**Background**

Biology laboratories fill 96-well plates all day, and single-channel pipettes are slow and tire the hand. They need a hand-held, cordless electronic pipette with twelve channels that fills one row at a time. Our company makes small laboratory instruments. It expects to sell 3,000 a year. This is a premium product: accuracy and comfort come before price.

**Goals**

- Draw and dispense 10 to 200 µl in all twelve tips, in steps of 0.3 µl or finer, within 1% at 200 µl.
- Blow out the last drop with at least 30 µl of extra air.
- Pick up all twelve tips straight from a rack with at most 100 N, and survive 80 N on one end channel.
- Eject all tips with one thumb stroke of at most 6 mm and 40 N.
- Let the row of tips turn to any angle and stay there.
- Start key, under the carrying finger: 3 to 6 N. Menu keys: 1 to 3 N.
- At least 1,000 full cycles per charge, with a battery the user can change without tools.

**Constraints**

- Channels at 9 mm pitch; each tip's end within 1.5 mm of its well's centre.
- Disposable tips: 51 mm long, mouth 5.2 mm narrowing inward by 0.07 mm per mm, collar 7.3 mm, seated 7 mm deep.
- Charger: 5 V, barrel plug 2.35 x 0.7 mm.
- With tips: at most 360 mm high, 155 mm wide and 300 g. Grip at most 42 mm across.
- Use at 5 to 50 °C. The handle is wiped with 70% ethanol. Everything that carries the tips comes off without tools and is autoclaved at 121 °C for 20 minutes.
- Assembly is by hand at benches, with no adjustment except a final calibration by weighing.

---

## What the brief makes hard

Twelve pistons must move as one, to a fraction of a microlitre, in something a hand can carry. The part that carries the tips must also survive steam, so motor, battery, electronics and magnets belong in the handle. That splits the product into a handle and a removable manifold.

The load cases are:

- **Tip loading:** up to 100 N along the axis, or 80 N on an end channel, 49.5 mm off centre. That is 80 x 49.5 = 3,960 N mm at the joint.
- **Ejection:** 40 N from the thumb. The ejector and the finger hook are meant for 45 N; the hook's root and screw and the collar's pin are still to be worked out for it.
- **Drive:** return springs plus seal drag, under 18 N.

## Bore against stroke

A catalogue linear stepper with 24 steps a turn and a 0.5 mm lead moves 0.0208 mm a step.

| Bore | Stroke for 200 µl | One step | Result |
|---|---|---|---|
| 3 mm | 28.3 mm | 0.15 µl | 12.4 mm more in both cylinder and crossbar travel: about 25 mm taller, and heavier |
| **4 mm** | **15.9 mm** | **0.26 µl** | Chosen |
| 5 mm | 10.2 mm | 0.41 µl | Misses 0.3 µl |

I allow 17 mm of draw (214 µl) and 3 mm of blow-out (38 µl).

## Layout choices

| Question | Chosen | Alternative | Why it loses |
|---|---|---|---|
| Motor's place | In the grip, on the pistons' axis | In the manifold | It would be autoclaved |
| Link to the pistons | Flat steel cap against a magnet, lifted by springs | Screwed coupling | It must be undone to remove the manifold, and needs its own swivel |
| Tip cones | Each cylinder sprung | Cones fixed in the frame | One tight tip can take the whole push while its neighbours leak |
| Ejection | Pair after pair | All twelve together | At about 5.3 N a tip, 12 x 5.3 + 6 for springs = 70 N |

The 20 mm motor spans 28.2 mm over its ears. The grip is about 33.5 x 37.4 mm outside at its largest, so motor, spine and 2.1 mm shells just fit.

## Keeping the screw on one flank

The rotor is a nut. Its M3 x 0.5 screw is pinned to a slider, whose flag runs in a slot of the spine and so cannot turn. The shallow thread locks itself and holds a dose without current.

Two return springs lift the crossbar and pushrod against the slider. Each has a rate of 0.185 N/mm. Together they give 4.3 N at full draw and about 12 N at blow-out. A 13 N pot magnet helps if seals stick. One spring is 9 mm longer when free, so it pushes 1.7 N harder all through the stroke. The pushrod therefore stays on one side of its play, and the crossbar does not rock.

The slider stops on the motor above and the slot's floor below. The crossbar and pushrod have their own stops 0.5 mm beyond, so nobody sets anything at assembly.

Three flat spring clips hold the piston heads without end play, yet let them float sideways to follow their cylinders.

## Seating and stripping twelve tips

Each cone spring starts at 1.21 N/mm x 4.5 mm = 5.4 N and reaches 7.3 N after the 1.5 mm of give. With 0.3 N of seal drag, twelve need about 91 N. Springs 10% too strong would make that 99 N, so the drawing must hold their force within 10%. The cone touches its tip only on two narrow bands, with 0.04 mm of press.

The thumb pushes button, rod and collar down 5 mm. The collar bears on a round boss of the manifold's lid, so it works at any swivel angle, and the whole case slides down. Lands under its floor rise by 0.3 mm from pair to pair, and the frame's foot stands 0.3 mm clear of the highest. A tip is tight for only its last 0.6 mm, so two pairs resist at once, and the last pair is free after 3.4 mm of the stroke.

With a rise of 0.2 mm three pairs would resist, and ejection would take about 27 N, or 44 N with tips of high friction, which is too much for the thumb. As a tip's grip fades evenly over its 0.6 mm, the rise of 0.3 mm lowers the peak from 1 + 2/3 + 1/3 = 2 full pairs to 1 + 1/2 = 1.5. That makes about 6 + 21 x 1.5/2 = 22 N, and 6 + 38 x 1.5/2 = 35 N at worst.

## The swivel joint

A steel neck, pressed and pinned into the frame, turns in a reamed bore of the spine. A hand nut with an M15 x 1 thread draws it up. An O-ring under the neck's flange takes out end play and brakes the turning; a PTFE washer keeps that turning from loosening the nut.

With 80 N on an end cone, the neck (9.97 outside, 7 inside) sees 3,960 / 73.7 mm³ = 54 MPa. The 0.4 mm fillet at its flange raises this about 2.1 times, to 113 MPa; 303 yields at about 205 MPa. The spine's bore sees 6 x 3,960 / (10 x 15.5²) = 10 MPa over 15.5 mm of contact, where PBT-GF30 bears about 100 MPa.

## Keys and power

The start button lies sunk in the grip's back, so a finger that wraps the grip bridges it. Spring and switch add up to 1.6 + 0.7 + 2.6 = 4.9 N, which leaves 1.1 N below the limit of 6 N for the spread of both.

A full cycle is 40 mm of travel, or 1,920 steps. At 600 steps a second and 2.2 W that takes 7 J. A 3.7 V, 900 mAh pack holds 12 kJ, enough for about 1,700 cycles.

## Pieces, materials and processes

At 3,000 a year, moulds pay for nearly all the plastic pieces. Neck, pushrod and cap stay on the lathe.

| Pieces | Material | Process | What it asks |
|---|---|---|---|
| Shells, door, start and ejector buttons, collar | ABS | Injection moulding | Even walls, draft |
| Face panel | PC | Injection moulding | Gate on a hidden post |
| Window | PC | Die cutting | Plain outline |
| Hook, spine | PBT-GF30 | Injection moulding | Spine's bearing reamed |
| Slider | PA6 | Injection moulding | Side pin for the cross hole |
| Frame, cover | PP-GF30 | Injection moulding | Slots open along the pull |
| Crossbar; pistons | PPS-GF40; PEI | Injection moulding | Heat resistance |
| Cylinders; case, lid | Medical PP; PP | Injection moulding | Polished core pins; slides for snaps |
| Connecting nut | PVDF | Injection moulding | Unscrewing core |
| Seals; keypad | EPDM; silicone | Compression moulding | No flash on the lips |
| Neck, pushrod; cap | Stainless 303; magnetic 430 | Turning, pushrod ground | Thread reliefs |
| Lead screw | Stainless 304 | Heading, thread rolling | Blank at pitch diameter |
| Ejector rod | Stainless 304 | Cut, threaded, drilled | One diameter |
| Piston clips; springs | Stainless 301; 304 | Stamping; coiling | Flat blank; preload |
| Boards | FR4 | Etched, placed, soldered | Room round screws |

Bought: motor, display, battery and its connector, charging jack, switches, magnet, guide bushes, guide shafts, O-ring, PTFE washer, screws and spring pins.

## Order of assembly

1. Bond the panel, with window and keypad, into the front shell. Screw the main board behind it.
2. Build slider, magnet, screw, motor and grip board onto the spine, and lay it in.
3. Add the start spring, then close with the rear shell carrying hook and start button.
4. Fit ejector rod, spring, button and collar, then battery and door.
5. For the manifold, stand the case springs in the frame. Load the neck with bushes, brake ring, washer, nut and lid, then press and pin it.
6. Hang pistons, clips, seals, springs, guide shafts and cylinders on the crossbar. Lay them in the frame's slots with a comb holding the springs short, and screw on the cover.
7. Screw the pushrod home, snap on the case, and join the manifold to the handle with its nut.
8. Test for leaks and calibrate by weighing.

## Check against the brief

| Target | Verdict |
|---|---|
| 10 to 200 µl | Met: 214 µl available |
| Step of 0.3 µl | Met: 0.26 µl |
| 1% at 200 µl | To be tested |
| Blow-out of 30 µl | Met: 38 µl |
| Tip pick-up, 100 N | To be tested: 91 N expected at full give |
| 80 N on an end channel | Neck and spine bore met: 113 of 205 MPa and 10 of 100 MPa; the other pieces in the path to be tested |
| Ejection, 6 mm | Met: 5 mm |
| Ejection, 40 N | To be tested: about 22 N expected |
| Any angle, stays put | Turns freely all round; brake to be tested |
| Start key; menu keys | Start key met by calculation: 4.9 N; menu keys to be tested: about 2 N expected |
| 1,000 cycles | To be tested: about 1,700 expected |
| Battery change without tools | Met: snap door |
| 9 mm pitch, tip ends within 1.5 mm | Pitch met; tip ends to be tested: about 1 mm expected with all play one way |
| Tip fit | Met: seated 7 mm deep, 0.04 mm press |
| Charger plug | Met: jack for 2.35 x 0.7 mm, 5 V |
| 360 high, 155 wide | Met: 321 and 137.5 mm |
| Grip of 42 mm | Met: 37.4 mm where the hand wraps it |
| 300 g | **Missed: 315 g** |
| 5 to 50 °C, ethanol, autoclave | To be tested; manifold has no ABS, magnet or glue |
| Removal without tools | Met: hand nut |
| No adjustment | Met: fixed stops |

The steel neck weighs about 15 g. A glass-filled one would save some 12 g, still miss 300 g, and have to bear 113 MPa at its fillet after many steam cycles. I keep the steel. Does the buyer accept 315 g? If not, 15 g must come out of the shells, the case and the battery before release, which costs stiffness and cycles per charge. The model has none of these cuts.

Two other weak spots need first samples. Ejection could range from 8 to 35 N with the friction of the tips. Seal drag is estimated at 1.9 to 3.8 N, while the springs have only about 4.2 N left at 200 µl after weight and friction. If drag exceeds that, the screw changes flank and a 200 µl dose may shift by up to 0.7%, as an M3 thread can have 0.11 mm of play, against a stroke of 15.9 mm. The return springs must then get more preload, and the drive load be worked out again.

design.py (build123d, millimetres) builds the pieces and their assembly, and ends with product, the parts list, where each made piece names the folder of its shop programs. Its other words: bodies: what moves as one, the first standing still; joins: how the copies of a body hold; joints: a tree, each at 0 in the pose drawn; after: joints that move first; holds_by: the pair that keeps a setting, or hand, or load; loose: taken away before the rest moves; stops: copies that meet at the end of a range; couples: gears, screws, belts and cables; followers: pushed along until they touch; springs: their two ends; order: each copy with the way it comes from, and how far; show: about six seconds of the product at work; stands: false if it is held, hung or bolted down; comes_out: pulls right out; pushed: stays until it is moved on; limbs: a latch, tab or flap that bends as part of its piece; yearly: how many are made in a year; spec: the ratings, loads, sizes and flows of such a product; turn: leaves its place by turning; harnesses: wires and cables with their ends, holds and runs, cut to length; tolerances: datums, sizes and fits that matter, by piece. Part 1 of 2:

FILE: design.py
"""Electronic 12-channel pipette, 10 to 200 microlitres."""

import math
from functools import cache

from build123d import *


CUT, KEEP = Mode.SUBTRACT, Mode.INTERSECT
DRAFT, SHUT_OFF = 0.6, 3
SCREW_D, PILOT_D, CLEAR_D, BOSS_D, HEAD_ROOM_D = 2, 1.7, 2.4, 4.4, 4.4
SHORT_SCREW, MEDIUM_SCREW, LONG_SCREW = 6, 8, 12
PIN_D, PIN_L = 1.5, 5  # ISO 8752 spring pin, 1.7 free, drawn closed up in its hole
MAGNET_D, MAGNET_H, MAGNET_SEAT_D, MAGNET_SEAT = 8, 4.5, 8.1, 4.3
RUNNING_PLAY = 0.03

# Channels: pitch 9 of the 96-well plate, tip 200 on tip cone 200
CHANNELS, PITCH = 12, 9
CHANNEL_X = [PITCH * (i - (CHANNELS - 1) / 2) for i in range(CHANNELS)]
TIP_L, TIP_MOUTH_D, TIP_GAP = 51, 5.2, 1
CONE_D, CONE_TAPER, CONE_L, CONE_SEAT = 4.75, 0.07, 10, 7
CONE_BANDS, CONE_RELIEF, CONE_LEAD_IN = (0.7, 6.5), 0.27, 0.25  # the cone is eased between two bands, so that twelve tips seat and leave with a hand's force
BORE_D, DRAW, BLOW_OUT, SPARE_TRAVEL, EJECT, LEAD = 4, 17, 3, 0.5, 5, 0.5

# Manifold; heights count from the underside of the case
MANIFOLD_Z = TIP_L + TIP_GAP
CASE_H, CASE_WALL = 88, 1.6
CASE_TOP, CASE_WAIST, CASE_SKIRT, CASE_FOOT = (133, 25, 8), (123.5, 22.3, 7), (123, 21, 6.3), (119.5, 20, 6)  # width, depth, corner
STEP_Z, STEP_RISE, STEP_SLOPE = 11.5, 8.5, 1.5
STRIP_STEP, STRIP_W = 0.3, 8.6
LANDS = [STRIP_STEP * (CHANNEL_X[-1] - abs(x)) / PITCH for x in CHANNEL_X]
EAR_SPAN, EAR_W, EAR_H = 137.5, 11, 10.5
BULGE_R, BULGE_H = 16.7, 30
CATCH_Z, CATCH_W, CATCH_H, CATCH_PLAY = 78, 4, 2, 0.2
LID_RISE, LID_EDGE = 5.5, 2.4
LID_HOOK_W, LID_HOOK_Y, LID_HOOK_Z = CATCH_W - 0.4, BULGE_R - CASE_WALL - 0.75, CATCH_Z + CATCH_H / 2 - CATCH_PLAY - CASE_H
CYLINDER_L, BORE_L, FLANGE_D, FLANGE_H, SHANK_D, BARREL_D, CONE_BORE = 40, 27.5, 8.4, 1.5, 5.6, 6.6, 3.3
CYLINDER_Z = -TIP_GAP - CONE_SEAT
PISTON_L, PISTON_D, PISTON_HEAD_D, PISTON_HEAD_H, HEAD_SEAT, GROOVE_D = 31.5, 3, 3.6, 1.6, 0.5, 2
BARB = [(0, 0), (1.2, 0), (2, 1), (2, 1.4), (1.5, 1.4)]  # diameter and height
BARB_L, SEAL_D, SEAL_FLOOR, SEAL_LIP, SEAL_LIP_T, SEAL_PRESS = 2.5, 3.6, 0.9, 1.5, 0.35, 0.1
BAR_Z, BAR_L, BAR_W, BAR_H, HUB_D, TOWER_H, TOWER_ROOF, CLIP_PAD = 43, 106, 10.4, 8, 8, 20.4, 1.4, 0.85
PISTON_Z = BAR_Z + HEAD_SEAT - PISTON_L
CLIP_T, CLIP_HOLE_D, CLIP_X, CLIP_SCREW_Y = 0.2, 2.2, (-4 * PITCH, 0, 4 * PITCH), 2.8
CLIP_STRIP_W, CLIP_STRIP_Y = 1.4, 4.7
CLIP_SCREWS = [(x + side * PITCH, CLIP_SCREW_Y) for x in CLIP_X for side in (-1, 1)]
GUIDE_X, GUIDE_D, GUIDE_L = (-2 * PITCH, 2 * PITCH), 3, 50
CASE_TRAVEL, CONE_TRAVEL = EJECT + 0.2, 1.5
FRAME_FOOT, FRAME_TOP, FRAME_FRONT, FRAME_BACK, FRAME_WIDTHS, SHELF, COVER_T = 3.1, 82.8, -5.6, 7.6, (111.2, 119), 1.6, 2
CONE_SPRING_D, CONE_SPRING_WIRE, CONE_SPRING_L = 8.2, 0.65, 8
CONE_SPRING_Z = FRAME_FOOT + SHELF + FLANGE_H
SPRING_SHELF, STOP_SHELF, BEAM_SHELF = CONE_SPRING_Z + CONE_SPRING_L, CYLINDER_Z + CYLINDER_L + CONE_TRAVEL, BAR_Z + BAR_H + DRAW + SPARE_TRAVEL
BARREL_SHELF, TOP_SHELF = 27, FRAME_TOP - SHELF
GUIDE_SLOTS = [(CHANNEL_X, SHANK_D + 0.2, FRAME_FOOT), (CHANNEL_X, BARREL_D - 0.2, BARREL_SHELF), (GUIDE_X, GUIDE_D + 0.1, STOP_SHELF), (GUIDE_X, GUIDE_D + 0.1, TOP_SHELF)]
FRAME_SCREWS = [*((x * PITCH, 20) for x in (-5, -2, 2, 5)), (-5 * PITCH, 75.5), (5 * PITCH, 75.5)]
FRAME_SCREW_Y, COVER_BOSS_Y = -4.8, -3.4
SOCKET_D, SOCKET_PIN_Y, SOCKET_PIN_Z, NECK_Z = 14.4, 3, 76, BEAM_SHELF + 0.5
SOCKET_TOP = CASE_H + LID_RISE - CASE_WALL - CASE_TRAVEL
RETURN_SPRING_D, RETURN_SPRING_WIRE, RETURN_SPRING_COILS, RETURN_SPRING_Z = 4.1, 0.45, 40, STOP_SHELF + SHELF
RETURN_SPRING_L = BAR_Z + TOWER_H - TOWER_ROOF - RETURN_SPRING_Z
CASE_SPRING_X, CASE_SPRING_Z, CASE_SPRING_D, CASE_SPRING_WIRE, CASE_SPRING_L = (-27, 27), 75.9, 6, 0.45, 13.6

# Coupling and drive; heights count from the underside of the handle
HANDLE_Z = 160
DROP = HANDLE_Z - MANIFOLD_Z
COLLAR_PLAY = 0.3
COLLAR_H = DROP - CASE_H - LID_RISE - COLLAR_PLAY
COLLAR_TOP, COLLAR_FOOT = (13.7, -16.3, -4), (12, -14.5, -5.5)  # half width, front, back
COLLAR_WALL, COLLAR_PIN_Z = 1.9, -5.3
THREAD_D, THREAD_PITCH, NOSE_L, SHOULDER_D, SHOULDER_H, NUT_D, NUT_LIP = 15, 1, 9.4, 17, 1.5, 19, 1.5
NECK_D, NECK_PRESS, NECK_FLANGE_D, NECK_FLANGE_H, NECK_ROOT_R, LEAD_IN = 10, 0.03, 13.4, 1.5, 0.4, 0.5
BUSH_D, BUSH_L = 7, 5  # wrapped bush ISO 3547
BRAKE_CORD, BRAKE_GAP, WASHER_T = 1.5, 1.15, 0.5
NUT_Z = -NOSE_L - NECK_FLANGE_H - BRAKE_GAP - WASHER_T - NUT_LIP
NUT_H = -SHOULDER_H - NUT_Z
PUSHROD_D, STUD_D, STUD_PITCH, STUD_RELIEF, PUSHROD_STUD, CAP_STUD = 5, 3, 0.5, (2.3, 1.5), 7.5, 5.5
PUSHROD_TAP, PUSHROD_DRILL = CAP_STUD + 1, CAP_STUD + 2.5
CAP_D, CAP_H, CAP_HOLE_X, MAGNET_Z = 9, 2, (-2.9, 2.9), 12.7
CAP_Z, PUSHROD_Z = MAGNET_Z - CAP_H, BAR_Z + BAR_H
NECK_TOP = CAP_Z - BLOW_OUT - SPARE_TRAVEL
PUSHROD_L, NECK_L, JOURNAL_L = DROP + CAP_Z - PUSHROD_Z, DROP + NECK_TOP - NECK_Z, NOSE_L + NECK_TOP
SLIDER_Z, SLIDER_H, FLAG_W = MAGNET_Z + MAGNET_H - MAGNET_SEAT, 10.8, 2
LEAD_D, LEAD_L, LEAD_SEAT, LEAD_PIN = 3, 45, 5, 2.4
LEAD_Z, LEAD_BLANK_D = SLIDER_Z + SLIDER_H - LEAD_SEAT, LEAD_D - 0.65 * LEAD
MOTOR_Z, MOTOR_D, MOTOR_H, MOTOR_EARS, MOTOR_PLATE, ROTOR_D = 41, 20, 16, (-12, 12), 0.8, 8
ROD_D, ROD_Y, ROD_Z = 3, -12.5, -8
ROD_PITCH, ROD_IN_BUTTON, ROD_THREAD, ROD_SLEEVE, ROD_SPRING_D, ROD_SPRING_WIRE = 0.5, 8.5, 6.5, 3, 4.3, 0.45

# Handle
WALL, LIP, DOOR_T, LEAN = 2.1, 1.15, 1.5, 35
HANDLE_ROWS = [  # height, half width, front, back, squareness in front and behind
    (-12, 14.6, -17, 18.4, 0.75, 0.65), (0, 15.5, -17.3, 19, 0.75, 0.65), (12, 16.2, -17.5, 19.5, 0.75, 0.65),
    (25, 16.7, -17.7, 19.7, 0.75, 0.65), (38, 16.8, -17.7, 19.6, 0.75, 0.65), (50, 15.9, -17.6, 19.2, 0.75, 0.65),
    (62, 14.4, -17.5, 18.8, 0.75, 0.65), (71, 13.4, -17.5, 18.7, 0.75, 0.65), (79, 13.2, -17.6, 19.3, 0.76, 0.65),
    (85, 14.5, -17.8, 20.8, 0.8, 0.66), (91, 16.5, -18.1, 23.7, 0.85, 0.73), (98, 18.7, -13.8, 28, 0.9, 0.81),
    (107, 20.8, -7, 34.2, 0.93, 0.83), (116, 22.4, -1.8, 40.5, 0.95, 0.82), (125, 23.4, 3.5, 46.6, 0.95, 0.8),
    (134, 23.8, 9.4, 52.1, 0.95, 0.78), (142, 23.7, 15.3, 54.2, 0.95, 0.76), (149, 22.4, 20.9, 52.7, 0.95, 0.72),
    (154.5, 20.2, 25.6, 49.1, 0.95, 0.7), (158, 17, 28.7, 45.2, 0.95, 0.7), (160.4, 12, 30.7, 41, 0.9, 0.7),
    (161.3, 4, 33.8, 37.2, 0.8, 0.7)]
SPINE_FLANGE = 2.5
SPINE_FLANGES = (WALL + 0.2, MOTOR_Z - SPINE_FLANGE)
SEAM_KNEE, SEAM_SLOPE = 84, 0.46
FACE = Plane((0, -6.5, 107), x_dir=(1, 0, 0), z_dir=(0, -math.cos(math.radians(LEAN)), math.sin(math.radians(LEAN))))
LUG_Z, LUG_T, SHELL_SCREW_X, UPPER_SCREW_Z, SHELL_SCREW_GRIP = 24, 2.4, (-11, 11), 92.5, 6
CROWN_SCREW_X, CROWN_SCREW_Y, CROWN_SCREW_Z = (-12.5, 12.5), 38.3, 154.5
POCKET_Z, POCKET_W, POCKET_Y = 89.5, 22.4, -7.8
BUTTON_Z, BUTTON_FRONT, STEM_W, STEM_T = 87, -22.5, 17, 7
STEM_H = POCKET_Z + EJECT - BUTTON_Z
ROD_L = BUTTON_Z + ROD_IN_BUTTON - ROD_Z
HOOK_Y, HOOK_Z, HOOK_W, HOOK_T, HOOK_ROOT, HOOK_R, HOOK_SWEEP = 18, 86, 10.2, 4.4, 6, 16, 58
HOOK_FLOOR = 2
START_Z, START_W, START_H, START_SEAT, START_HOLLOW, START_FACE, START_GAP = 72, 9, 13, 15.8, 1.2, 2.4, 0.3
SOUND_X, SOUND_Z, SOUND_SLOT = (-3.5, 0, 3.5), 147.5, (0.9, 2)
WIRE_X, WIRE_Y, TAPE_X, TAPE_Z = 5.6, 5, 3.8, 80
GRIP_BOARD_Y, GRIP_BOARD_W, GRIP_BOARD_T, GRIP_BOARD_Z, GRIP_SCREWS = 11.8, 13, 1.6, (3.5, 95), [(-3.6, 8), (3.6, 34.5)]
GRIP_BOARD_BACK = GRIP_BOARD_Y + GRIP_BOARD_T

# Head; places count from the panel's lower edge, up the face and out of it
PANEL_EDGE = [(0, 0), (6, 0.8), (11, 3.8), (15.3, 11), (18, 22), (19, 40), (18.5, 52), (16, 58.5), (10, 62.8), (0, 64)]
PANEL_BACK, LEDGE = -1.5, 1.2
WINDOW_W, WINDOW_H, WINDOW_V = 33.4, 13, 43
DISPLAY_W, DISPLAY_H = 34.6, 16
PANE_W, PANE_H, PANE_V, PANE_T, PANE_R = 35, 19, 40.8, 1, 1  # the pane also shuts the lamp's hole
SPRUE_V, SPRUE_D = 61.2, 2.2
LAMP_AT, LAMP_D = (-12.8, 33.2), 1.6
KEYS_V, KEY_TOP, KEYPAD_RADII, KEYPAD_T = 17.3, 2.6, (15.8, 11), 0.8
KEYS = {"up": (0, KEYS_V + 4.7), "down": (0, KEYS_V - 4.7), "back": (-10.3, KEYS_V), "enter": (10.3, KEYS_V)}
KEY_FORMS = [(90, 0.9, 7.7, 5.7), (270, 0.9, 7.7, 5.7), (180, 7.4, 7.2, 7.3), (0, 7.4, 7.2, 7.3)]  # direction, start, reach, half width
SWITCH_H, SWITCH_BODY_H, START_SWITCH_H, START_SWITCH_BODY_H, KEY_TRAVEL, KEY_GAP = 3.8, 2.7, 1.5, 0.9, 0.3, 0.2
START_TRAVEL = START_GAP + KEY_TRAVEL
START_SPRING_D, START_SPRING_WIRE, START_SPRING_Y = 4.2, 0.35, GRIP_BOARD_BACK + START_SWITCH_BODY_H
START_SPRING_L = START_SEAT + START_HOLLOW - START_SPRING_Y
BOARD_FRONT, BOARD_T, BOARD_W, BOARD_V = -7, 1.6, 35, (4, 59.5)
BOARD_BACK = BOARD_FRONT - BOARD_T
BOARD_SCREWS = [(-13, 28), (13, 28), (-8, 55.5), (8, 55.5)]
JACK_AT, JACK_D, JACK_NOSE = (18.6, 14, BOARD_BACK - 4.6), 3.5, 2.8
JACK = FACE.from_local_coords(JACK_AT)
BATTERY_SIZE, BATTERY_V, BATTERY_FLOOR, BATTERY_KEY = (25, 40, 8), 12, -19, 3.5  # one long edge is bevelled, so that the pack fits one way only
CONTACT_X, CONTACT_V, CONTACT_PITCH = -0.5, 16.5, 2
BAY_Z, TONGUE_Y, LATCH_W, LATCH_Y, LATCH_Z, LATCH_BARB = (99.5, 138.4), 24.8, 8, 50.5, 142.6, 1.1
DOOR_W, DOOR_Z, DOOR_GAP = 28, (BAY_Z[0], 140), 0.15


def level(z, x=0, y=0, way=1):
    """A sketch plane that looks up or down."""
    return Plane((x, y, z), x_dir=(1, 0, 0), z_dir=(0, 0, way))


def upright(y, x=0, z=0, way=1):
    """A sketch plane that looks to the back or to the front."""
    return Plane((x, y, z), x_dir=(1, 0, 0), z_dir=(0, way, 0))


def post(plane, d, length, taper=DRAFT, mode=Mode.ADD):
    """A round boss or hole that narrows away from the plane."""
    with BuildSketch(plane) as s:
        Circle(d / 2)
    extrude(s.sketch, length, dir=plane.z_dir, taper=taper, mode=mode)


def pad(plane, w, h, length, r=0, taper=DRAFT, mode=Mode.ADD):
    """An oblong boss or pocket that narrows away from the plane."""
    with BuildPart() as p:
        with BuildSketch(plane) as s:
            Rectangle(w, h)
            if r:
                fillet(s.vertices(), r)
        extrude(amount=length)
        if taper:
            draft(p.faces().filter_by(plane, reverse=True), plane, taper)
    add(p.part, mode=mode)


def turned(*points, mode=Mode.ADD):
    """A profile of (diameter, height) revolved about z."""
    with BuildSketch(Plane.XZ) as s:
        Polygon(*[(d / 2, z) for d, z in points], align=None)
    revolve(s.sketch, Axis.Z, mode=mode)


def tube(outer, bore, length):
    with BuildPart() as p:
        turned((bore, 0), (outer, 0), (outer, length), (bore, length))
    return p.part


# Manifold


@cache
def case_form(inset=0):
    """The outside of the case, or the room inside it."""
    with BuildPart() as p:
        for z, (w, d, r) in ((STEP_Z - 1, CASE_WAIST), (CASE_H, CASE_TOP)):
            with BuildSketch(level(z)):
                RectangleRounded(w - 2 * inset, d - 2 * inset, r - inset)
        loft(ruled=True)
        radius = (CASE_WAIST[0] ** 2 / 4 + STEP_RISE**2) / (2 * STEP_RISE)
        centre, crown, half = STEP_Z + STEP_RISE - radius, STEP_Z + STEP_RISE + inset / 2, CASE_FOOT[1] / 2 - inset
        with BuildSketch(Plane.YZ):  # arched, sloping step
            Polygon((0, centre), (half + 4, centre), (half + 4, crown + 4 * STEP_SLOPE), (half, crown), (0, crown), align=None)
            mirror(about=Plane.YZ)
        revolve(axis=Axis((0, 0, centre), (0, 1, 0)), mode=CUT)
        for z, (w, d, r) in ((inset, CASE_FOOT), (2 * STEP_Z, CASE_SKIRT)):
            with BuildSketch(level(z)):
                RectangleRounded(w - 2 * inset, d - 2 * inset, r - inset)
        loft(ruled=True)
        fillet(p.edges().group_by(Axis.Z)[0], 2.5 - inset)
        pad(level(CASE_H, way=-1), EAR_SPAN - 2 * inset, EAR_W - 2 * inset, EAR_H - inset, 3 - inset, taper=1)
        with BuildSketch(Plane.XZ):  # bulge under the ejector collar
            with BuildLine():
                r, low = BULGE_R - inset, CASE_H - BULGE_H
                side = ThreePointArc((r, CASE_H), (r - 1.4, CASE_H - BULGE_H / 2), (r - 4.9, low))
                Polyline(side @ 1, (0, low), (0, CASE_H), side @ 0)
            make_face()
        revolve(axis=Axis.Z)
    return p.part


def make_case():
    with BuildPart() as p:
        add(case_form())
        add(case_form(CASE_WALL), mode=CUT)
        for x in (-5 * PITCH, -2 * PITCH, 2 * PITCH, 5 * PITCH):  # ribs that stop against the frame
            pad(level(1, x), 1.2, CASE_FOOT[1] - CASE_WALL, FRAME_FOOT - 1)
        for x, land in zip(CHANNEL_X[1:CHANNELS // 2], LANDS[1:]):  # stepped lands strip the tips pair by pair
            pad(level(land), 2 * abs(x) + PITCH + 2.8, STRIP_W + 2.8, 1.3, taper=0)
            pad(Plane.XY, 2 * abs(x) + PITCH, STRIP_W, land, taper=0, mode=CUT)
        with GridLocations(PITCH, 0, CHANNELS, 1):
            Cylinder(SHANK_D / 2 + 0.3, 2 * FRAME_FOOT, mode=CUT)
        with Locations((0, 0, CATCH_Z)):
            Box(CATCH_W, 3 * BULGE_R, CATCH_H, mode=CUT)
    return p.part


def lid_form(inset=0):
    with BuildPart() as p:
        w, d, r = CASE_TOP
        pad(Plane.XY, w - 2 * inset, d - 2 * inset, LID_RISE, r - inset, taper=2)
        pad(Plane.XY, EAR_SPAN - 2 * inset, EAR_W - 2 * inset, LID_RISE, 3 - inset, taper=2)
        with BuildSketch(Plane.XZ):  # arched top
            radius = EAR_SPAN**2 / (8 * (LID_RISE - LID_EDGE))
            with Locations((0, LID_RISE - 0.1 - radius)):
                Circle(radius - inset)
        extrude(amount=d, both=True, mode=KEEP)
        post(Plane.XY, 2 * (BULGE_R - inset), LID_RISE - inset, taper=2)
    return p.part


def make_lid():
    with BuildPart() as p:
        add(lid_form())
        add(lid_form(CASE_WALL), mode=CUT)
        post(Plane.XY, NECK_D + 0.45, LID_RISE, mode=CUT)
        seat = CASE_SPRING_Z + CASE_SPRING_L - CASE_H
        for x in CASE_SPRING_X:  # spring seats and pegs
            post(level(seat, x), CASE_SPRING_D + 1, 2.6, taper=0)
            post(level(seat, x, way=-1), CASE_SPRING_D - 1.4, 2.5, taper=3)
            post(level(seat - 2.5, x), 2.4, 4.5, mode=CUT)
        for side in (-1, 1):
            for y in (8.4, 11.3):  # ribs under the ejector collar
                pad(level(0, 0, side * y), 2 * BULGE_R + 10, 1.3, LID_RISE - 1, taper=-DRAFT)
            pad(level(1.2, side * (EAR_SPAN / 2 - CASE_WALL - 0.9), way=-1), 1.5, EAR_W - 6, 8.5, taper=1)  # tabs in the ears
            pad(level(0, side * (EAR_SPAN / 2 - CASE_WALL - 0.6)), 3, EAR_W - 2, 1.2, taper=0)
            for x in (-4 * PITCH, 4 * PITCH):  # tabs inside the rim
                pad(level(0, x, side * (CASE_TOP[1] / 2 - CASE_WALL - 0.4)), 12, 2, 3.4, taper=0)
                pad(level(0, x, side * (CASE_TOP[1] / 2 - CASE_WALL - 0.8), -1), 12, 1.2, 2.5, taper=2)
        with BuildPart():  # snap hooks
            with BuildSketch(Plane.YZ):
                with Locations((LID_HOOK_Y, 0)):
                    Polygon((-1.2, LID_HOOK_Z - 1.9), (-0.3, LID_HOOK_Z - 1.9), (0.9, LID_HOOK_Z - 0.4), (0.9, LID_HOOK_Z), (0, LID_HOOK_Z),
                            (0.4, 0), (1, 0), (1, LID_RISE - 1), (-1.45, LID_RISE - 1), align=None)
                mirror(about=Plane.YZ)
            extrude(amount=LID_HOOK_W, both=True)
            pad(level(LID_HOOK_Z - 3), LID_HOOK_W - 0.1, 3 * BULGE_R, 20, taper=-1, mode=KEEP)
    return p.part


def frame_bay(low, high, inset, y):
    """A drafted block from the frame's open face to y, between two heights, so far inside its slanted sides."""
    foot, top = FRAME_WIDTHS
    half = [(foot + (top - foot) * (z - FRAME_FOOT) / (FRAME_TOP - FRAME_FOOT)) / 2 - inset for z in (low, high)]
    with BuildPart() as p:
        with BuildSketch(upright(FRAME_FRONT)):
            Polygon((-half[1], -high), (half[1], -high), (half[0], -low), (-half[0], -low), align=None)
        extrude(amount=y - FRAME_FRONT, taper=DRAFT)
    return p.part


def frame_slots(places, d, z, height, flare=DRAFT):
    """Round-bottomed slots that open toward the cover."""
    mouth = d / 2 + 6 * math.tan(math.radians(flare))
    with BuildPart() as p:
        with BuildSketch(level(z)), Locations(*[(x, 0) for x in places]):
            Circle(d / 2)
            Polygon((-d / 2, 0), (-mouth, -6), (mouth, -6), (d / 2, 0), align=None)
        extrude(amount=height)
    return p.part


def frame_windows(y):
    for x in CLIP_X:
        pad(upright(y, x, BAR_Z + 9), 26, 24, COVER_T, 4, taper=0, mode=CUT)


def shank_slots():
    return frame_slots(*GUIDE_SLOTS[0][:2], 0, FRAME_FOOT + SHELF + 0.1, SHUT_OFF)


def shaft_slots():
    return frame_slots(GUIDE_X, GUIDE_D + 0.1, STOP_SHELF, GUIDE_L + 0.3)


def make_frame(drilled=True):
    """Cylinders, springs and shafts stand in the slots of its shelves; the neck is pressed into its closed socket."""
    wall = FRAME_BACK - SHELF
    shelves = (FRAME_FOOT, SPRING_SHELF, BARREL_SHELF, STOP_SHELF, BEAM_SHELF, TOP_SHELF)
    with BuildPart() as p:
        add(frame_bay(FRAME_FOOT, FRAME_TOP + 1, 0, FRAME_BACK))
        split(bisect_by=level(FRAME_TOP), keep=Keep.BOTTOM)
        for low, high in zip(shelves, shelves[1:]):
            add(frame_bay(low + SHELF - 0.1, high + 0.1, SHELF, wall), mode=CUT)
        for x in CHANNEL_X[1:]:  # ribs tie the two shelves that the cone springs press apart
            pad(upright(wall, x - PITCH / 2, (FRAME_FOOT + SHELF + SPRING_SHELF) / 2, -1), 1.2, SPRING_SHELF - FRAME_FOOT, 3.4)
        for x in GUIDE_X:  # a step under each shaft and a cap over it
            pad(upright(wall, x, STOP_SHELF - 0.4, -1), 2.4, SHELF, wall + GUIDE_D / 2)
            pad(level(FRAME_TOP, x), 6, 6, 2.4)
        for x in CASE_SPRING_X:
            pad(upright(wall, x, CASE_SPRING_Z - SHELF / 2, -1), CASE_SPRING_D + 1, SHELF + 0.06, wall + 4)
            post(level(TOP_SHELF - 0.5, x), CASE_SPRING_D + 0.6, SHELF + 1, taper=0, mode=CUT)
        post(level(NECK_Z), SOCKET_D, SOCKET_TOP - NECK_Z)
        pad(upright(wall, 0, (BEAM_SHELF + FRAME_TOP) / 2, -1), SOCKET_D + 0.2, TOP_SHELF - BEAM_SHELF, wall)
        post(level(SOCKET_TOP, way=-1), NECK_D - 0.3, SOCKET_TOP - BEAM_SHELF + 1, mode=CUT)
        if drilled:
            post(level(BEAM_SHELF - 1), NECK_D, NECK_L, taper=0, mode=CUT)
            post(upright(-SOCKET_D, z=SOCKET_PIN_Z), PIN_D, 2 * SOCKET_D, taper=0, mode=CUT)
        for x, z in FRAME_SCREWS:  # the lower screws pass between two barrels
            post(upright(wall, x, z, -1), BOSS_D + 0.4, wall - (2.7 if z < STOP_SHELF else COVER_BOSS_Y))
            post(upright(0, x, z), PILOT_D, FRAME_BACK, taper=0, mode=CUT)
            post(upright(COVER_BOSS_Y, x, z), CLEAR_D, 5, mode=CUT)
        for places, d, z in [GUIDE_SLOTS[1], (CHANNEL_X, BARREL_D + 0.1, SPRING_SHELF), (CHANNEL_X, PISTON_D + 0.5, STOP_SHELF), (GUIDE_X, HUB_D + 0.6, BEAM_SHELF)]:
            add(frame_slots(places, d, z - 0.1, SHELF + 0.2), mode=CUT)
        add([shank_slots(), shaft_slots()], mode=CUT)
        frame_windows(wall)
    return p.part


def make_frame_cover():
    """Its fingers close the slots that guide the cylinders and hold the shafts."""
    with BuildPart() as p:
        add(frame_bay(FRAME_FOOT, FRAME_TOP, 0, FRAME_FRONT + COVER_T).mirror(upright(FRAME_FRONT)))
        for places, d, z in GUIDE_SLOTS:
            for x in places:
                pad(upright(FRAME_FRONT, x, z + 0.75), d - 0.3, 1.2, -FRAME_FRONT - d / 2)
        for x, z in FRAME_SCREWS:
            post(upright(FRAME_FRONT, x, z), HEAD_ROOM_D + 2.8, COVER_BOSS_Y - FRAME_FRONT)
            post(upright(FRAME_SCREW_Y, x, z), CLEAR_D, COVER_T, taper=0, mode=CUT)
            post(upright(FRAME_SCREW_Y, x, z, -1), HEAD_ROOM_D, 2 * COVER_T, taper=-DRAFT, mode=CUT)
        pad(upright(FRAME_FRONT, 0, FRAME_TOP, -1), 11, 2 * (FRAME_TOP - BEAM_SHELF) + 1, COVER_T, 1, taper=0, mode=CUT)
        frame_windows(FRAME_FRONT - COVER_T)
    return p.part


def make_cylinder():
    floor, flange = CYLINDER_L - BORE_L, CONE_SPRING_Z - CYLINDER_Z
    low, high = CONE_BANDS
    steps = ((0, 0.1), (CONE_LEAD_IN, 0), (low, 0), (high - 0.4, CONE_RELIEF), (high, 0), (CONE_L, 0))
    cone = [(CONE_D + CONE_TAPER * z - eased, z) for z, eased in steps]
    with BuildPart() as p:
        turned((0, 0), *cone, (SHANK_D, flange - FLANGE_H), (FLANGE_D, flange - FLANGE_H), (FLANGE_D, flange), (BARREL_D, flange),
               (BARREL_D - 0.55, CYLINDER_L), (0, CYLINDER_L))  # tip cone 200
        turned((0, 0), (CONE_BORE, 0), (CONE_BORE + 0.25, floor - 0.5), (BORE_D, floor), (BORE_D, CYLINDER_L - 1), (BORE_D + 0.5, CYLINDER_L), (0, CYLINDER_L), mode=CUT)
    return p.part


def make_cone_spring():
    """Holds its cylinder on the frame's foot, and gives way once the tip is tight."""
    return tube(CONE_SPRING_D, CONE_SPRING_D - 2 * CONE_SPRING_WIRE, CONE_SPRING_L)


def make_piston():
    guide, head = BORE_D - 0.2, PISTON_L - PISTON_HEAD_H
    with BuildPart() as p:
        turned(*BARB, (BARB[-1][0], BARB_L), (guide, BARB_L), (guide, BARB_L + 1), (PISTON_D, BARB_L + 1.5),
               (PISTON_D, head - 1.2), (GROOVE_D, head - 1.2), (GROOVE_D, head), (PISTON_HEAD_D, head), (PISTON_HEAD_D, PISTON_L - 0.2), (PISTON_D, PISTON_L), (0, PISTON_L))
    return p.part


def make_lip_seal():
    """A closed cap of 50 Shore A over the piston's barb; only its greased lip touches the bore."""
    lip, edge, top = BORE_D + 2 * SEAL_PRESS, -SEAL_FLOOR - SEAL_LIP, BARB_L + SEAL_PRESS
    with BuildPart() as p:
        turned(*BARB, (BARB[-1][0], top), (SEAL_D, top), (SEAL_D, -SEAL_FLOOR), (lip, edge + 0.2), (lip, edge), (lip - 2 * SEAL_LIP_T, edge),
               (SEAL_D - 2 * SEAL_FLOOR, -SEAL_FLOOR), (0, -SEAL_FLOOR))
    return p.part


def make_crossbar(drilled=True):
    with BuildPart() as p:
        pad(Plane.XY, BAR_L, BAR_W, BAR_H, 2)
        pad(level(2), BAR_L - 3.2, BAR_W - 3.2, BAR_H, 0.6, taper=-DRAFT, mode=CUT)
        for x in GUIDE_X:  # towers over the return springs; their shafts only keep the bar from turning
            post(level(0, x), HUB_D, TOWER_H)
            post(level(0, x), RETURN_SPRING_D + 0.65, TOWER_H - TOWER_ROOF, mode=CUT)
            post(level(0, x), GUIDE_D + 0.4, TOWER_H, taper=0, mode=CUT)
        post(Plane.XY, HUB_D, BAR_H)
        post(Plane.XY, STUD_D - 1, BAR_H, taper=-1, mode=CUT)
        if drilled:
            Hole(STUD_D / 2)
        for x in CHANNEL_X:  # seats in which the piston heads float
            post(level(0, x), PISTON_HEAD_D + 0.2, HEAD_SEAT, mode=CUT)
        for x, y in CLIP_SCREWS:
            post(level(0, x, y), BOSS_D, BAR_H - 2)
            post(level(0, x, y, -1), BOSS_D, CLIP_PAD)
            post(level(-CLIP_PAD, x, y), PILOT_D, BAR_H + CLIP_PAD - 2, taper=0, mode=CUT)
    return p.part


def make_piston_clip():
    """Four forks on a narrow strip, which twists as they press the piston heads into their seats."""
    with BuildPart() as p:
        with BuildSketch() as s:
            with Locations((0, CLIP_STRIP_Y)):
                Rectangle(3 * PITCH + CLIP_STRIP_W, CLIP_STRIP_W)
            with Locations((-PITCH, CLIP_SCREW_Y), (PITCH, CLIP_SCREW_Y)):
                Rectangle(3.4, 4)
                Circle(CLIP_HOLE_D / 2, mode=CUT)
            with GridLocations(PITCH, 0, 4, 1):
                Rectangle(CLIP_STRIP_W, CLIP_STRIP_Y, align=(Align.CENTER, Align.MIN))
                Rectangle(4.4, 4.4)
            with Locations((0, -2)), GridLocations(PITCH, 0, 4, 1):
                SlotCenterToCenter(4, GROOVE_D + 0.3, rotation=90, mode=CUT)
            fillet(s.vertices().filter_by(lambda v: abs(v.Y) > 0.1 and abs(abs(v.X) - PITCH) > 1.5), 0.25)
        extrude(amount=CLIP_T)
    return p.part


def make_return_spring():
    """Two lift the crossbar against the slider, so that the lead screw always bears on the same flank."""
    return tube(RETURN_SPRING_D, RETURN_SPRING_D - 2 * RETURN_SPRING_WIRE, RETURN_SPRING_L)


def make_guide_bush():
    return tube(BUSH_D, PUSHROD_D, BUSH_L)


def rod(d, length, hole_at=None, edge=0.3):
    with BuildPart() as p:
        post(Plane.XY, d, length, taper=0)
        chamfer(p.edges().filter_by(GeomType.CIRCLE), edge)
        if hole_at:
            post(upright(-d, z=hole_at), PIN_D, 2 * d, taper=0, mode=CUT)
    return p.part


def make_guide_shaft():
    return rod(GUIDE_D, GUIDE_L)


def stud(length):
    """The profile of a threaded stud with its relief, under a shoulder at height 0."""
    root, relief = STUD_RELIEF
    return (0, -length), (root, -length), (STUD_D, (STUD_D - root) / 2 - length), (STUD_D, -relief), (root, -relief), (root, 0)


def make_pushrod():
    d, core = PUSHROD_D - RUNNING_PLAY, STUD_D - STUD_PITCH
    tapped, drilled = PUSHROD_L - PUSHROD_TAP, PUSHROD_L - PUSHROD_DRILL
    with BuildPart() as p:
        turned(*stud(PUSHROD_STUD), (d - 0.4, 0), (d, 0.4), (d, PUSHROD_L), (STUD_D, PUSHROD_L), (STUD_D, tapped), (core, tapped), (core, drilled), (0, drilled - 0.3 * core))
    return p.part


def make_pushrod_cap():
    with BuildPart() as p:
        turned(*stud(CAP_STUD), (CAP_D, 0), (CAP_D, CAP_H - LEAD_IN), (CAP_D - 2 * LEAD_IN, CAP_H), (0, CAP_H))
        with Locations(*[(x, 0) for x in CAP_HOLE_X]):  # for a pin spanner
            Hole(PIN_D / 2)
    return p.part


def make_magnet():
    """A pot magnet: only the rim of its steel shell touches the pushrod's cap."""
    with BuildPart() as p:
        add(rod(MAGNET_D, MAGNET_H, edge=0.1))
        post(Plane.XY, MAGNET_D - 1.6, 0.1, taper=0, mode=CUT)
    return p.part


def make_case_spring():
    return tube(CASE_SPRING_D, CASE_SPRING_D - 2 * CASE_SPRING_WIRE, CASE_SPRING_L)


def make_neck():
    """Its top is the swivel's journal; a bush at each end guides the pushrod."""
    foot, journal, flange = NECK_D + NECK_PRESS, NECK_D - RUNNING_PLAY, NECK_L - JOURNAL_L
    with BuildPart() as p:
        turned((BUSH_D, 0), (foot - LEAD_IN, 0), (foot, LEAD_IN), (foot, flange - NECK_FLANGE_H), (NECK_FLANGE_D, flange - NECK_FLANGE_H), (NECK_FLANGE_D, flange),
               (journal, flange), (journal, NECK_L - LEAD_IN), (journal - 2 * LEAD_IN, NECK_L), (BUSH_D, NECK_L))
        fillet(p.edges().filter_by(GeomType.CIRCLE).filter_by_position(Axis.Z, flange - 2, flange + 1).sort_by(SortBy.RADIUS)[:2], NECK_ROOT_R)
        post(upright(-NECK_D, z=SOCKET_PIN_Z - NECK_Z), PIN_D, 2 * NECK_D, taper=0, mode=CUT)
    return p.part


def make_brake_ring():
    with BuildPart() as p:
        Torus((NECK_D + BRAKE_CORD) / 2, BRAKE_CORD / 2)
    return p.part


def make_slip_washer():
    """Keeps the turning manifold from dragging the nut loose."""
    return tube(NECK_FLANGE_D + 0.1, NECK_D + 0.2, WASHER_T)


def make_connecting_nut():
    thread = -NOSE_L - NUT_Z - 0.5
    with BuildPart() as p:
        post(level(NUT_H, way=-1), NUT_D, NUT_H)
        turned((0, 0), (NECK_D + 0.4, 0), (NECK_D + 0.4, NUT_LIP), (NECK_FLANGE_D + 0.4, NUT_LIP), (NECK_FLANGE_D + 0.4, thread), (THREAD_D, thread),
               (THREAD_D, NUT_H), (0, NUT_H), mode=CUT)
        with Locations((0, 0, NUT_H / 2 - 2)), PolarLocations(NUT_D / 2 + 0.9, 12):  # finger flutes
            Cone(1.7, 1.4, NUT_H, mode=CUT)
    return p.part


def make_tip():
    ribs, knee = TIP_L - 17.5, 17
    with BuildPart() as p:
        turned((0.5, 0), (1, 0), (3.7, knee), (5, ribs), (5.6, TIP_L - CONE_L), (6.4, TIP_L - CONE_L), (6.5, TIP_L), (TIP_MOUTH_D, TIP_L),
               (TIP_MOUTH_D - CONE_TAPER * CONE_L, TIP_L - CONE_L), (4, ribs), (2.9, knee))  # tip 200
        with BuildSketch(*[Plane.XZ.rotated((0, 0, turn)) for turn in range(0, 360, 45)]):
            Polygon((2.3, ribs), (3.3, ribs), (3.65, TIP_L), (2.9, TIP_L), align=None)
        extrude(amount=0.35, both=True)
    return p.part


# Drive and ejector


def spine_bore():
    with BuildPart() as p:
        turned((0, -NOSE_L), (NECK_D + 1.2, -NOSE_L), (NECK_D - 0.2, 0.7 - NOSE_L), (NECK_D - 0.55, NECK_TOP), (11.1, NECK_TOP), (11.8, MOTOR_Z), (0, MOTOR_Z))
    return p.part


def make_spine(reamed=True):
    with BuildPart() as p:
        post(level(-NOSE_L), THREAD_D, NOSE_L + MOTOR_Z, taper=0)
        post(level(-SHOULDER_H), SHOULDER_D, SHOULDER_H - 0.05, taper=0)
        for z in SPINE_FLANGES:
            with BuildSketch(level(z)):  # flanges with the eyes of the ejector rod
                Circle(NUT_D / 2)
                Polygon((-2.6, ROD_Y), (2.6, ROD_Y), (6, -6), (-6, -6), align=None)
                with Locations((0, ROD_Y)):
                    Circle(2.6)
                    Circle(ROD_D / 2 + 0.1, mode=CUT)
            extrude(amount=SPINE_FLANGE)
        with BuildSketch(level(MOTOR_Z, way=-1)):
            SlotCenterToCenter(2 * MOTOR_EARS[1], 4.2)
        extrude(amount=SHORT_SCREW)
        with BuildSketch(upright(0, z=LUG_Z)):  # lugs between the shells
            SlotCenterToCenter(2 * SHELL_SCREW_X[1], 5.4)
        extrude(amount=LUG_T / 2, both=True)
        for ear, lug in zip(MOTOR_EARS, SHELL_SCREW_X):
            post(level(MOTOR_Z, ear, way=-1), PILOT_D, 6, taper=0, mode=CUT)
            post(upright(-LUG_T, lug, LUG_Z), CLEAR_D, 2 * LUG_T, taper=0, mode=CUT)
        for x, z in GRIP_SCREWS:
            post(upright(GRIP_BOARD_Y, x, z, -1), BOSS_D, 8, taper=-DRAFT)
            post(upright(GRIP_BOARD_Y, x, z, -1), PILOT_D, SHORT_SCREW, taper=0, mode=CUT)
        add(spine_bore(), mode=CUT)
        if reamed:
            Hole(NECK_D / 2)
        pad(level(SLIDER_Z - BLOW_OUT, y=7.5), FLAG_W + 0.2, 6, MOTOR_Z, taper=0, mode=CUT)  # slot that keeps the slider from turning
    return p.part


def make_slider():
    with BuildPart() as p:
        post(Plane.XY, 10.7, MAGNET_H + 1.2)
        post(Plane.XY, 6.2, SLIDER_H)
        pad(level(0, y=6.75), FLAG_W, 5.5, MOTOR_Z - DRAW - SLIDER_Z)  # key, stop and flag for the home sensor
        post(Plane.XY, MAGNET_SEAT_D, MAGNET_SEAT, taper=0, mode=CUT)
        post(level(SLIDER_H, way=-1), LEAD_D + 0.05, LEAD_SEAT, taper=0, mode=CUT)
        post(Plane((-4, 0, SLIDER_H - LEAD_SEAT + LEAD_PIN), z_dir=(1, 0, 0)), PIN_D, 8, taper=0, mode=CUT)
    return p.part


def make_lead_screw():
    with BuildPart() as p:
        turned((0, 0), (LEAD_D - 0.6, 0), (LEAD_D, 0.3), (LEAD_D, LEAD_SEAT), (LEAD_BLANK_D, LEAD_SEAT), (LEAD_BLANK_D, LEAD_SEAT + LEAD),
               (LEAD_D, LEAD_SEAT + LEAD), (LEAD_D, LEAD_L), (0, LEAD_L))
        post(upright(-LEAD_D, z=LEAD_PIN), PIN_D, 2 * LEAD_D, taper=0, mode=CUT)
    return p.part


def make_stepper():
    with BuildPart() as p:
        post(Plane.XY, MOTOR_D, MOTOR_H, taper=0)
        with BuildSketch():
            SlotCenterToCenter(2 * MOTOR_EARS[1], 4.2)
            with Locations(*[(x, 0) for x in MOTOR_EARS]):
                Circle(CLEAR_D / 2, mode=CUT)
        extrude(amount=MOTOR_PLATE)
        post(Plane.XY, ROTOR_D + 0.1, MOTOR_H, taper=0, mode=CUT)
    return p.part


def make_rotor():
    return tube(ROTOR_D, LEAD_D, MOTOR_H)


def make_ejector_rod():
    return rod(ROD_D, ROD_L, COLLAR_PIN_Z - ROD_Z)


def make_ejector_spring():
    return tube(ROD_SPRING_D, ROD_SPRING_D - 2 * ROD_SPRING_WIRE, BUTTON_Z - MOTOR_Z)


def collar_form(inset=0):
    with BuildPart() as p:
        for z, (half, front, back) in ((-COLLAR_H, COLLAR_FOOT), (0, COLLAR_TOP)):
            with BuildSketch(level(z, y=back + 1)):
                Ellipse(half - inset, back + 1 - front - inset)
        loft(ruled=True)
    return p.part


def make_ejector_collar():
    with BuildPart() as p:
        add(collar_form())
        with BuildPart(mode=CUT):
            add(collar_form(COLLAR_WALL))
            pad(level(0, y=ROD_Y - 2.45, way=-1), 5.6, 10, COLLAR_H, 2.5, taper=-DRAFT, mode=CUT)  # boss for the rod
        with BuildSketch(Plane.YZ):  # it ends ahead of the nut's sides, which finger and thumb pinch
            Polygon((COLLAR_FOOT[2], -COLLAR_H), (20, -COLLAR_H), (20, 0), (COLLAR_TOP[2], 0), align=None)
        extrude(amount=20, both=True, mode=CUT)
        post(level(0, y=ROD_Y, way=-1), ROD_D + 0.05, -ROD_Z, taper=0, mode=CUT)
        post(level(-COLLAR_H, y=ROD_Y + 0.3), 2.2, COLLAR_H + ROD_Z - 1.5, mode=CUT)  # coring
        post(upright(ROD_Y - 5, z=COLLAR_PIN_Z), PIN_D, 10, taper=0, mode=CUT)
    return p.part


def saddle(drop=0):
    """Cuts the hollow for the thumb into the ejector button."""
    with BuildSketch(Plane.YZ) as s, Locations((BUTTON_FRONT + 1.5, STEM_H + 19.5)):
        Circle(15.3 + drop)
    extrude(s.sketch, POCKET_W, both=True, mode=CUT)


def make_ejector_button(tapped=True):
    back, cap = POCKET_Y - 0.3, STEM_H
    with BuildPart() as p:
        pad(level(cap, y=(back + BUTTON_FRONT) / 2), POCKET_W - 0.6, back - BUTTON_FRONT, 12, 4.7, taper=1)
        saddle()
        fillet(p.faces().filter_by(GeomType.CYLINDER).sort_by(SortBy.AREA)[-1].edges(), 0.7)
        pad(level(cap, y=back - STEM_T / 2, way=-1), STEM_W, STEM_T, cap, 3.4)
        post(level(0, y=ROD_Y), ROD_D - ROD_PITCH, ROD_IN_BUTTON + 3.5, taper=0, mode=CUT)
        post(level(0, y=ROD_Y), ROD_D + 0.05, ROD_SLEEVE, taper=0, mode=CUT)  # bears on the plain rod below the thread
        if tapped:
            post(level(0, y=ROD_Y), ROD_D, ROD_IN_BUTTON + 1, taper=0, mode=CUT)
        with BuildPart(mode=CUT):  # cored from below
            for side in (-1, 1):
                pad(level(0, side * 5, back - STEM_T / 2), 4.4, 4.4, 18, 2)
            pad(level(cap, y=BUTTON_FRONT + 4.4), STEM_W, 4.8, 6, 2.3)
            saddle(2)
    return p.part


# Handle


def seam(z):
    """Where the shells meet at this height."""
    return max(0, (z - SEAM_KNEE) * SEAM_SLOPE)


def faired(rows):
    """Twice as many rows, on fair curves."""
    fine = [[p + (q - p) * t for p, q in zip(a, b)] for a, b in zip(rows, rows[1:]) for t in (0.25, 0.75)]
    return [rows[0], *([(a + 2 * b + c) / 4 for a, b, c in zip(*three)] for three in zip(fine, fine[1:], fine[2:])), rows[-1]]


def handle_section(z, half, front, back, mid, squareness):
    def quarter(y, full):
        corner = Edge.make_bezier((half, mid, z), (half, mid + full * (y - mid), z), (full * half, y, z), (0, y, z))
        return [corner @ (i / 5) for i in range(6)]

    right = quarter(back, squareness[1])[::-1] + quarter(front, squareness[0])[1:]
    points = right + [Vector(-v.X, v.Y, v.Z) for v in right[-2:0:-1]]
    return Wire([Edge.make_spline(points, periodic=True, parameters=list(range(len(points) + 1)))])


@cache
def handle_form(inset=0):
    """The outside of the handle, or a body that lies so far inside it."""
    rows, sections = faired(HANDLE_ROWS), []
    for i, (z, half, front, back, *squareness) in enumerate(rows):
        below, above = rows[max(i - 1, 0)], rows[min(i + 1, len(rows) - 1)]
        slopes = [(above[k] - below[k]) / (above[0] - below[0]) for k in (1, 2, 3)]
        rise = inset * math.sin(math.atan(slopes[0]))
        sizes = [v + s * rise + way * inset * math.hypot(1, s) for v, s, way in zip((half, front, back), slopes, (-1, 1, -1))]
        sections.append(handle_section(z + rise, *sizes, seam(z), squareness))
    with BuildPart() as p:
        add(Solid.make_loft(sections))
        with BuildSketch(Plane.YZ):  # draft of the floor
            lean = 30 * math.tan(math.radians(DRAFT))
            Polygon((-30, -30), (30, -30), (30, inset + lean), (0, inset + 0.01), (-30, inset + lean), align=None)
        extrude(amount=30, both=True, mode=CUT)
    return p.part


def behind_seam(shift=0):
    with BuildPart() as p:
        with BuildSketch(Plane.YZ), Locations((shift, 0)):
            Polygon((0, -40), (120, -40), (120, 200), (seam(200), 200), (0, SEAM_KNEE), align=None)
        extrude(amount=60, both=True)
    return p.part


def shell_screws():
    """For each screw: x, z, the end of the front boss, the end of the rear boss and the seat of the head."""
    upper = seam(UPPER_SCREW_Z)
    pairs = ((SHELL_SCREW_X, LUG_Z, -LUG_T / 2, LUG_T / 2, LONG_SCREW), (SHELL_SCREW_X, UPPER_SCREW_Z, upper, upper, LONG_SCREW),
             (CROWN_SCREW_X, CROWN_SCREW_Z, CROWN_SCREW_Y, CROWN_SCREW_Y, MEDIUM_SCREW))
    return [(x, z, front, end, front + length - SHELL_SCREW_GRIP) for places, z, front, end, length in pairs for x in places]


def panel_outline(plane, grow=0, stretch=0):
    length, half = PANEL_EDGE[-1][1], max(x for x, v in PANEL_EDGE)
    right = [(x * (1 + grow / half), v * (1 + (2 * grow + stretch) / length) - grow - stretch) for x, v in PANEL_EDGE]
    with BuildSketch(plane) as s:
        with BuildLine():
            Spline(*right, *[(-x, v) for x, v in right[-2:0:-1]], periodic=True)
        make_face()
    return s.sketch


def button_pocket(grow=0, floor=0):
    with BuildPart() as p:
        with BuildSketch(level(POCKET_Z - floor)) as s:
            half, back = POCKET_W / 2 + grow, POCKET_Y + grow
            Polygon((-half - 0.3, -35), (half + 0.3, -35), (half, back), (-half, back), align=None)
            fillet(s.vertices().group_by(Axis.Y)[-1], 5 + grow)
        extrude(amount=18 + floor)
    return p.part


def stem_way():
    """The way of the ejector button's stem through the pocket's floor and down the waist."""
    with BuildPart() as p:
        with BuildSketch(level(POCKET_Z - STEM_H - 0.5)) as s:
            half, front = STEM_W / 2 + 0.25, POCKET_Y - STEM_T - 0.55
            Polygon((-half, front), (half, front), (half + 0.15, POCKET_Y + 3), (-half - 0.15, POCKET_Y + 3), align=None)
            fillet(s.vertices().group_by(Axis.Y)[0], 3.65)
        extrude(amount=2 * STEM_H)
        split(bisect_by=level(POCKET_Z, y=front).rotated((SHUT_OFF, 0, 0)), keep=Keep.BOTTOM)
    return p.part


def panel_recess(grow=0):
    floor = FACE.offset(PANEL_BACK - grow)
    with BuildPart() as p:
        loft([panel_outline(floor, grow + 0.1), panel_outline(floor.offset(6), grow + 0.2, 6 * math.tan(math.radians(LEAN)))], ruled=True)
    return p.part


def seam_openings():
    """Ways through the seam for the spine, the ejector rod and the charger's plug."""
    with BuildPart() as p:
        post(level(-1), THREAD_D + 0.1, WALL + 2, taper=0)
        with BuildSketch(level(-1)) as s:
            half, end = ROD_D / 2 + 0.3, ROD_Y - ROD_D / 2 - 0.3
            Polygon((-half, end), (half, end), (half + 0.8, 0), (-half - 0.8, 0), align=None)
            fillet(s.vertices().group_by(Axis.Y)[0], 1.7)
        extrude(amount=WALL + 2)
        pad(Plane(JACK, x_dir=(0, 1, 0), z_dir=(1, 0, 0)).offset(-1), JACK_D + 0.5, JACK_D + 0.5, 8, 1.6, taper=0)
    return p.part

def make_front_shell():
    with BuildPart() as solid_behind:  # ledge under the panel and wall round the button
        pad(Plane(FACE * Pos(0, 34, PANEL_BACK - LEDGE)), 60, 90, 10, taper=0)
        add(button_pocket(1.6, 1.5))
    with BuildPart() as bosses:
        for x, z, end, *_ in shell_screws():
            post(upright(end, x, z, -1), BOSS_D, 16, taper=-1)
            post(upright(end, x, z, -1), PILOT_D - 0.05, 8, mode=CUT)
        for x in CROWN_SCREW_X:
            pad(upright(seam(CROWN_SCREW_Z) + 0.6, x + math.copysign(2, x), CROWN_SCREW_Z + 3.2, -1), 6.5, 4, 8, taper=-1)
        post(upright(GRIP_BOARD_Y, 0, UPPER_SCREW_Z, -1), 3, GRIP_BOARD_Y - POCKET_Y, taper=-1)
        add(button_pocket(0.8), mode=CUT)
        add(handle_form(LIP), mode=KEEP)
    with BuildPart() as p:
        add(handle_form())
        add(behind_seam(), mode=CUT)
        with BuildPart():  # lip
            add(handle_form(LIP))
            add(behind_seam(1.2), mode=CUT)
            pad(upright(0, JACK.X, JACK.Z), 8, 2 * JACK_D, 20, taper=0, mode=CUT)
        with BuildPart(mode=CUT):
            add(handle_form(WALL))
            add(solid_behind.part, mode=CUT)
        opening = FACE.offset(PANEL_BACK + 0.3)
        with BuildSketch(opening) as round_display, Locations((0, WINDOW_V - 0.7)):
            Rectangle(DISPLAY_W + 1.2, DISPLAY_H + 2.6)
        for outline in (panel_outline(opening, -1.3), round_display.sketch):
            extrude(outline, 2.5, dir=(0, 1, 0), mode=CUT)
        add(bosses.part)
        add([button_pocket(), panel_recess(), seam_openings()], mode=CUT)
        add(stem_way(), mode=CUT)
    return p.part


def battery_bay(grow=0):
    with BuildPart() as p:
        pad(upright(10, z=sum(BAY_Z) / 2), BATTERY_SIZE[0] + 0.3 + 2 * grow, BAY_Z[1] - BAY_Z[0] + 2 * grow, 50, taper=-DRAFT)
        with BuildSketch(Plane(FACE * Pos(0, BATTERY_V - 0.2 - grow, BATTERY_FLOOR + grow) * Rot(90, 0, 0))):
            key = BATTERY_SIZE[0] / 2 - BATTERY_KEY + 0.25 + 0.4 * grow
            Polygon((-30, 0), (-30, -40), (key + 40, -40), (key, 0), align=None)
        extrude(amount=-80, mode=KEEP)
    return p.part


def tongue_window():
    with BuildPart() as p:
        pad(upright(TONGUE_Y, z=BAY_Z[0] + 0.5, way=-1), LATCH_W + 2, 4.8, 20, taper=-SHUT_OFF)
    return p.part


def door_seat(gap=0, depth=DOOR_T):
    """All that lies outside the handle's skin, down to this depth, within the door's outline."""
    with BuildPart() as p:
        pad(upright(15, z=sum(DOOR_Z) / 2), DOOR_W - 2 * gap, DOOR_Z[1] - DOOR_Z[0] - 2 * gap, 50, 2 - gap, taper=0)
        split(bisect_by=FACE.offset(BATTERY_FLOOR), keep=Keep.BOTTOM)
        add(handle_form(depth), mode=CUT)
    return p.part
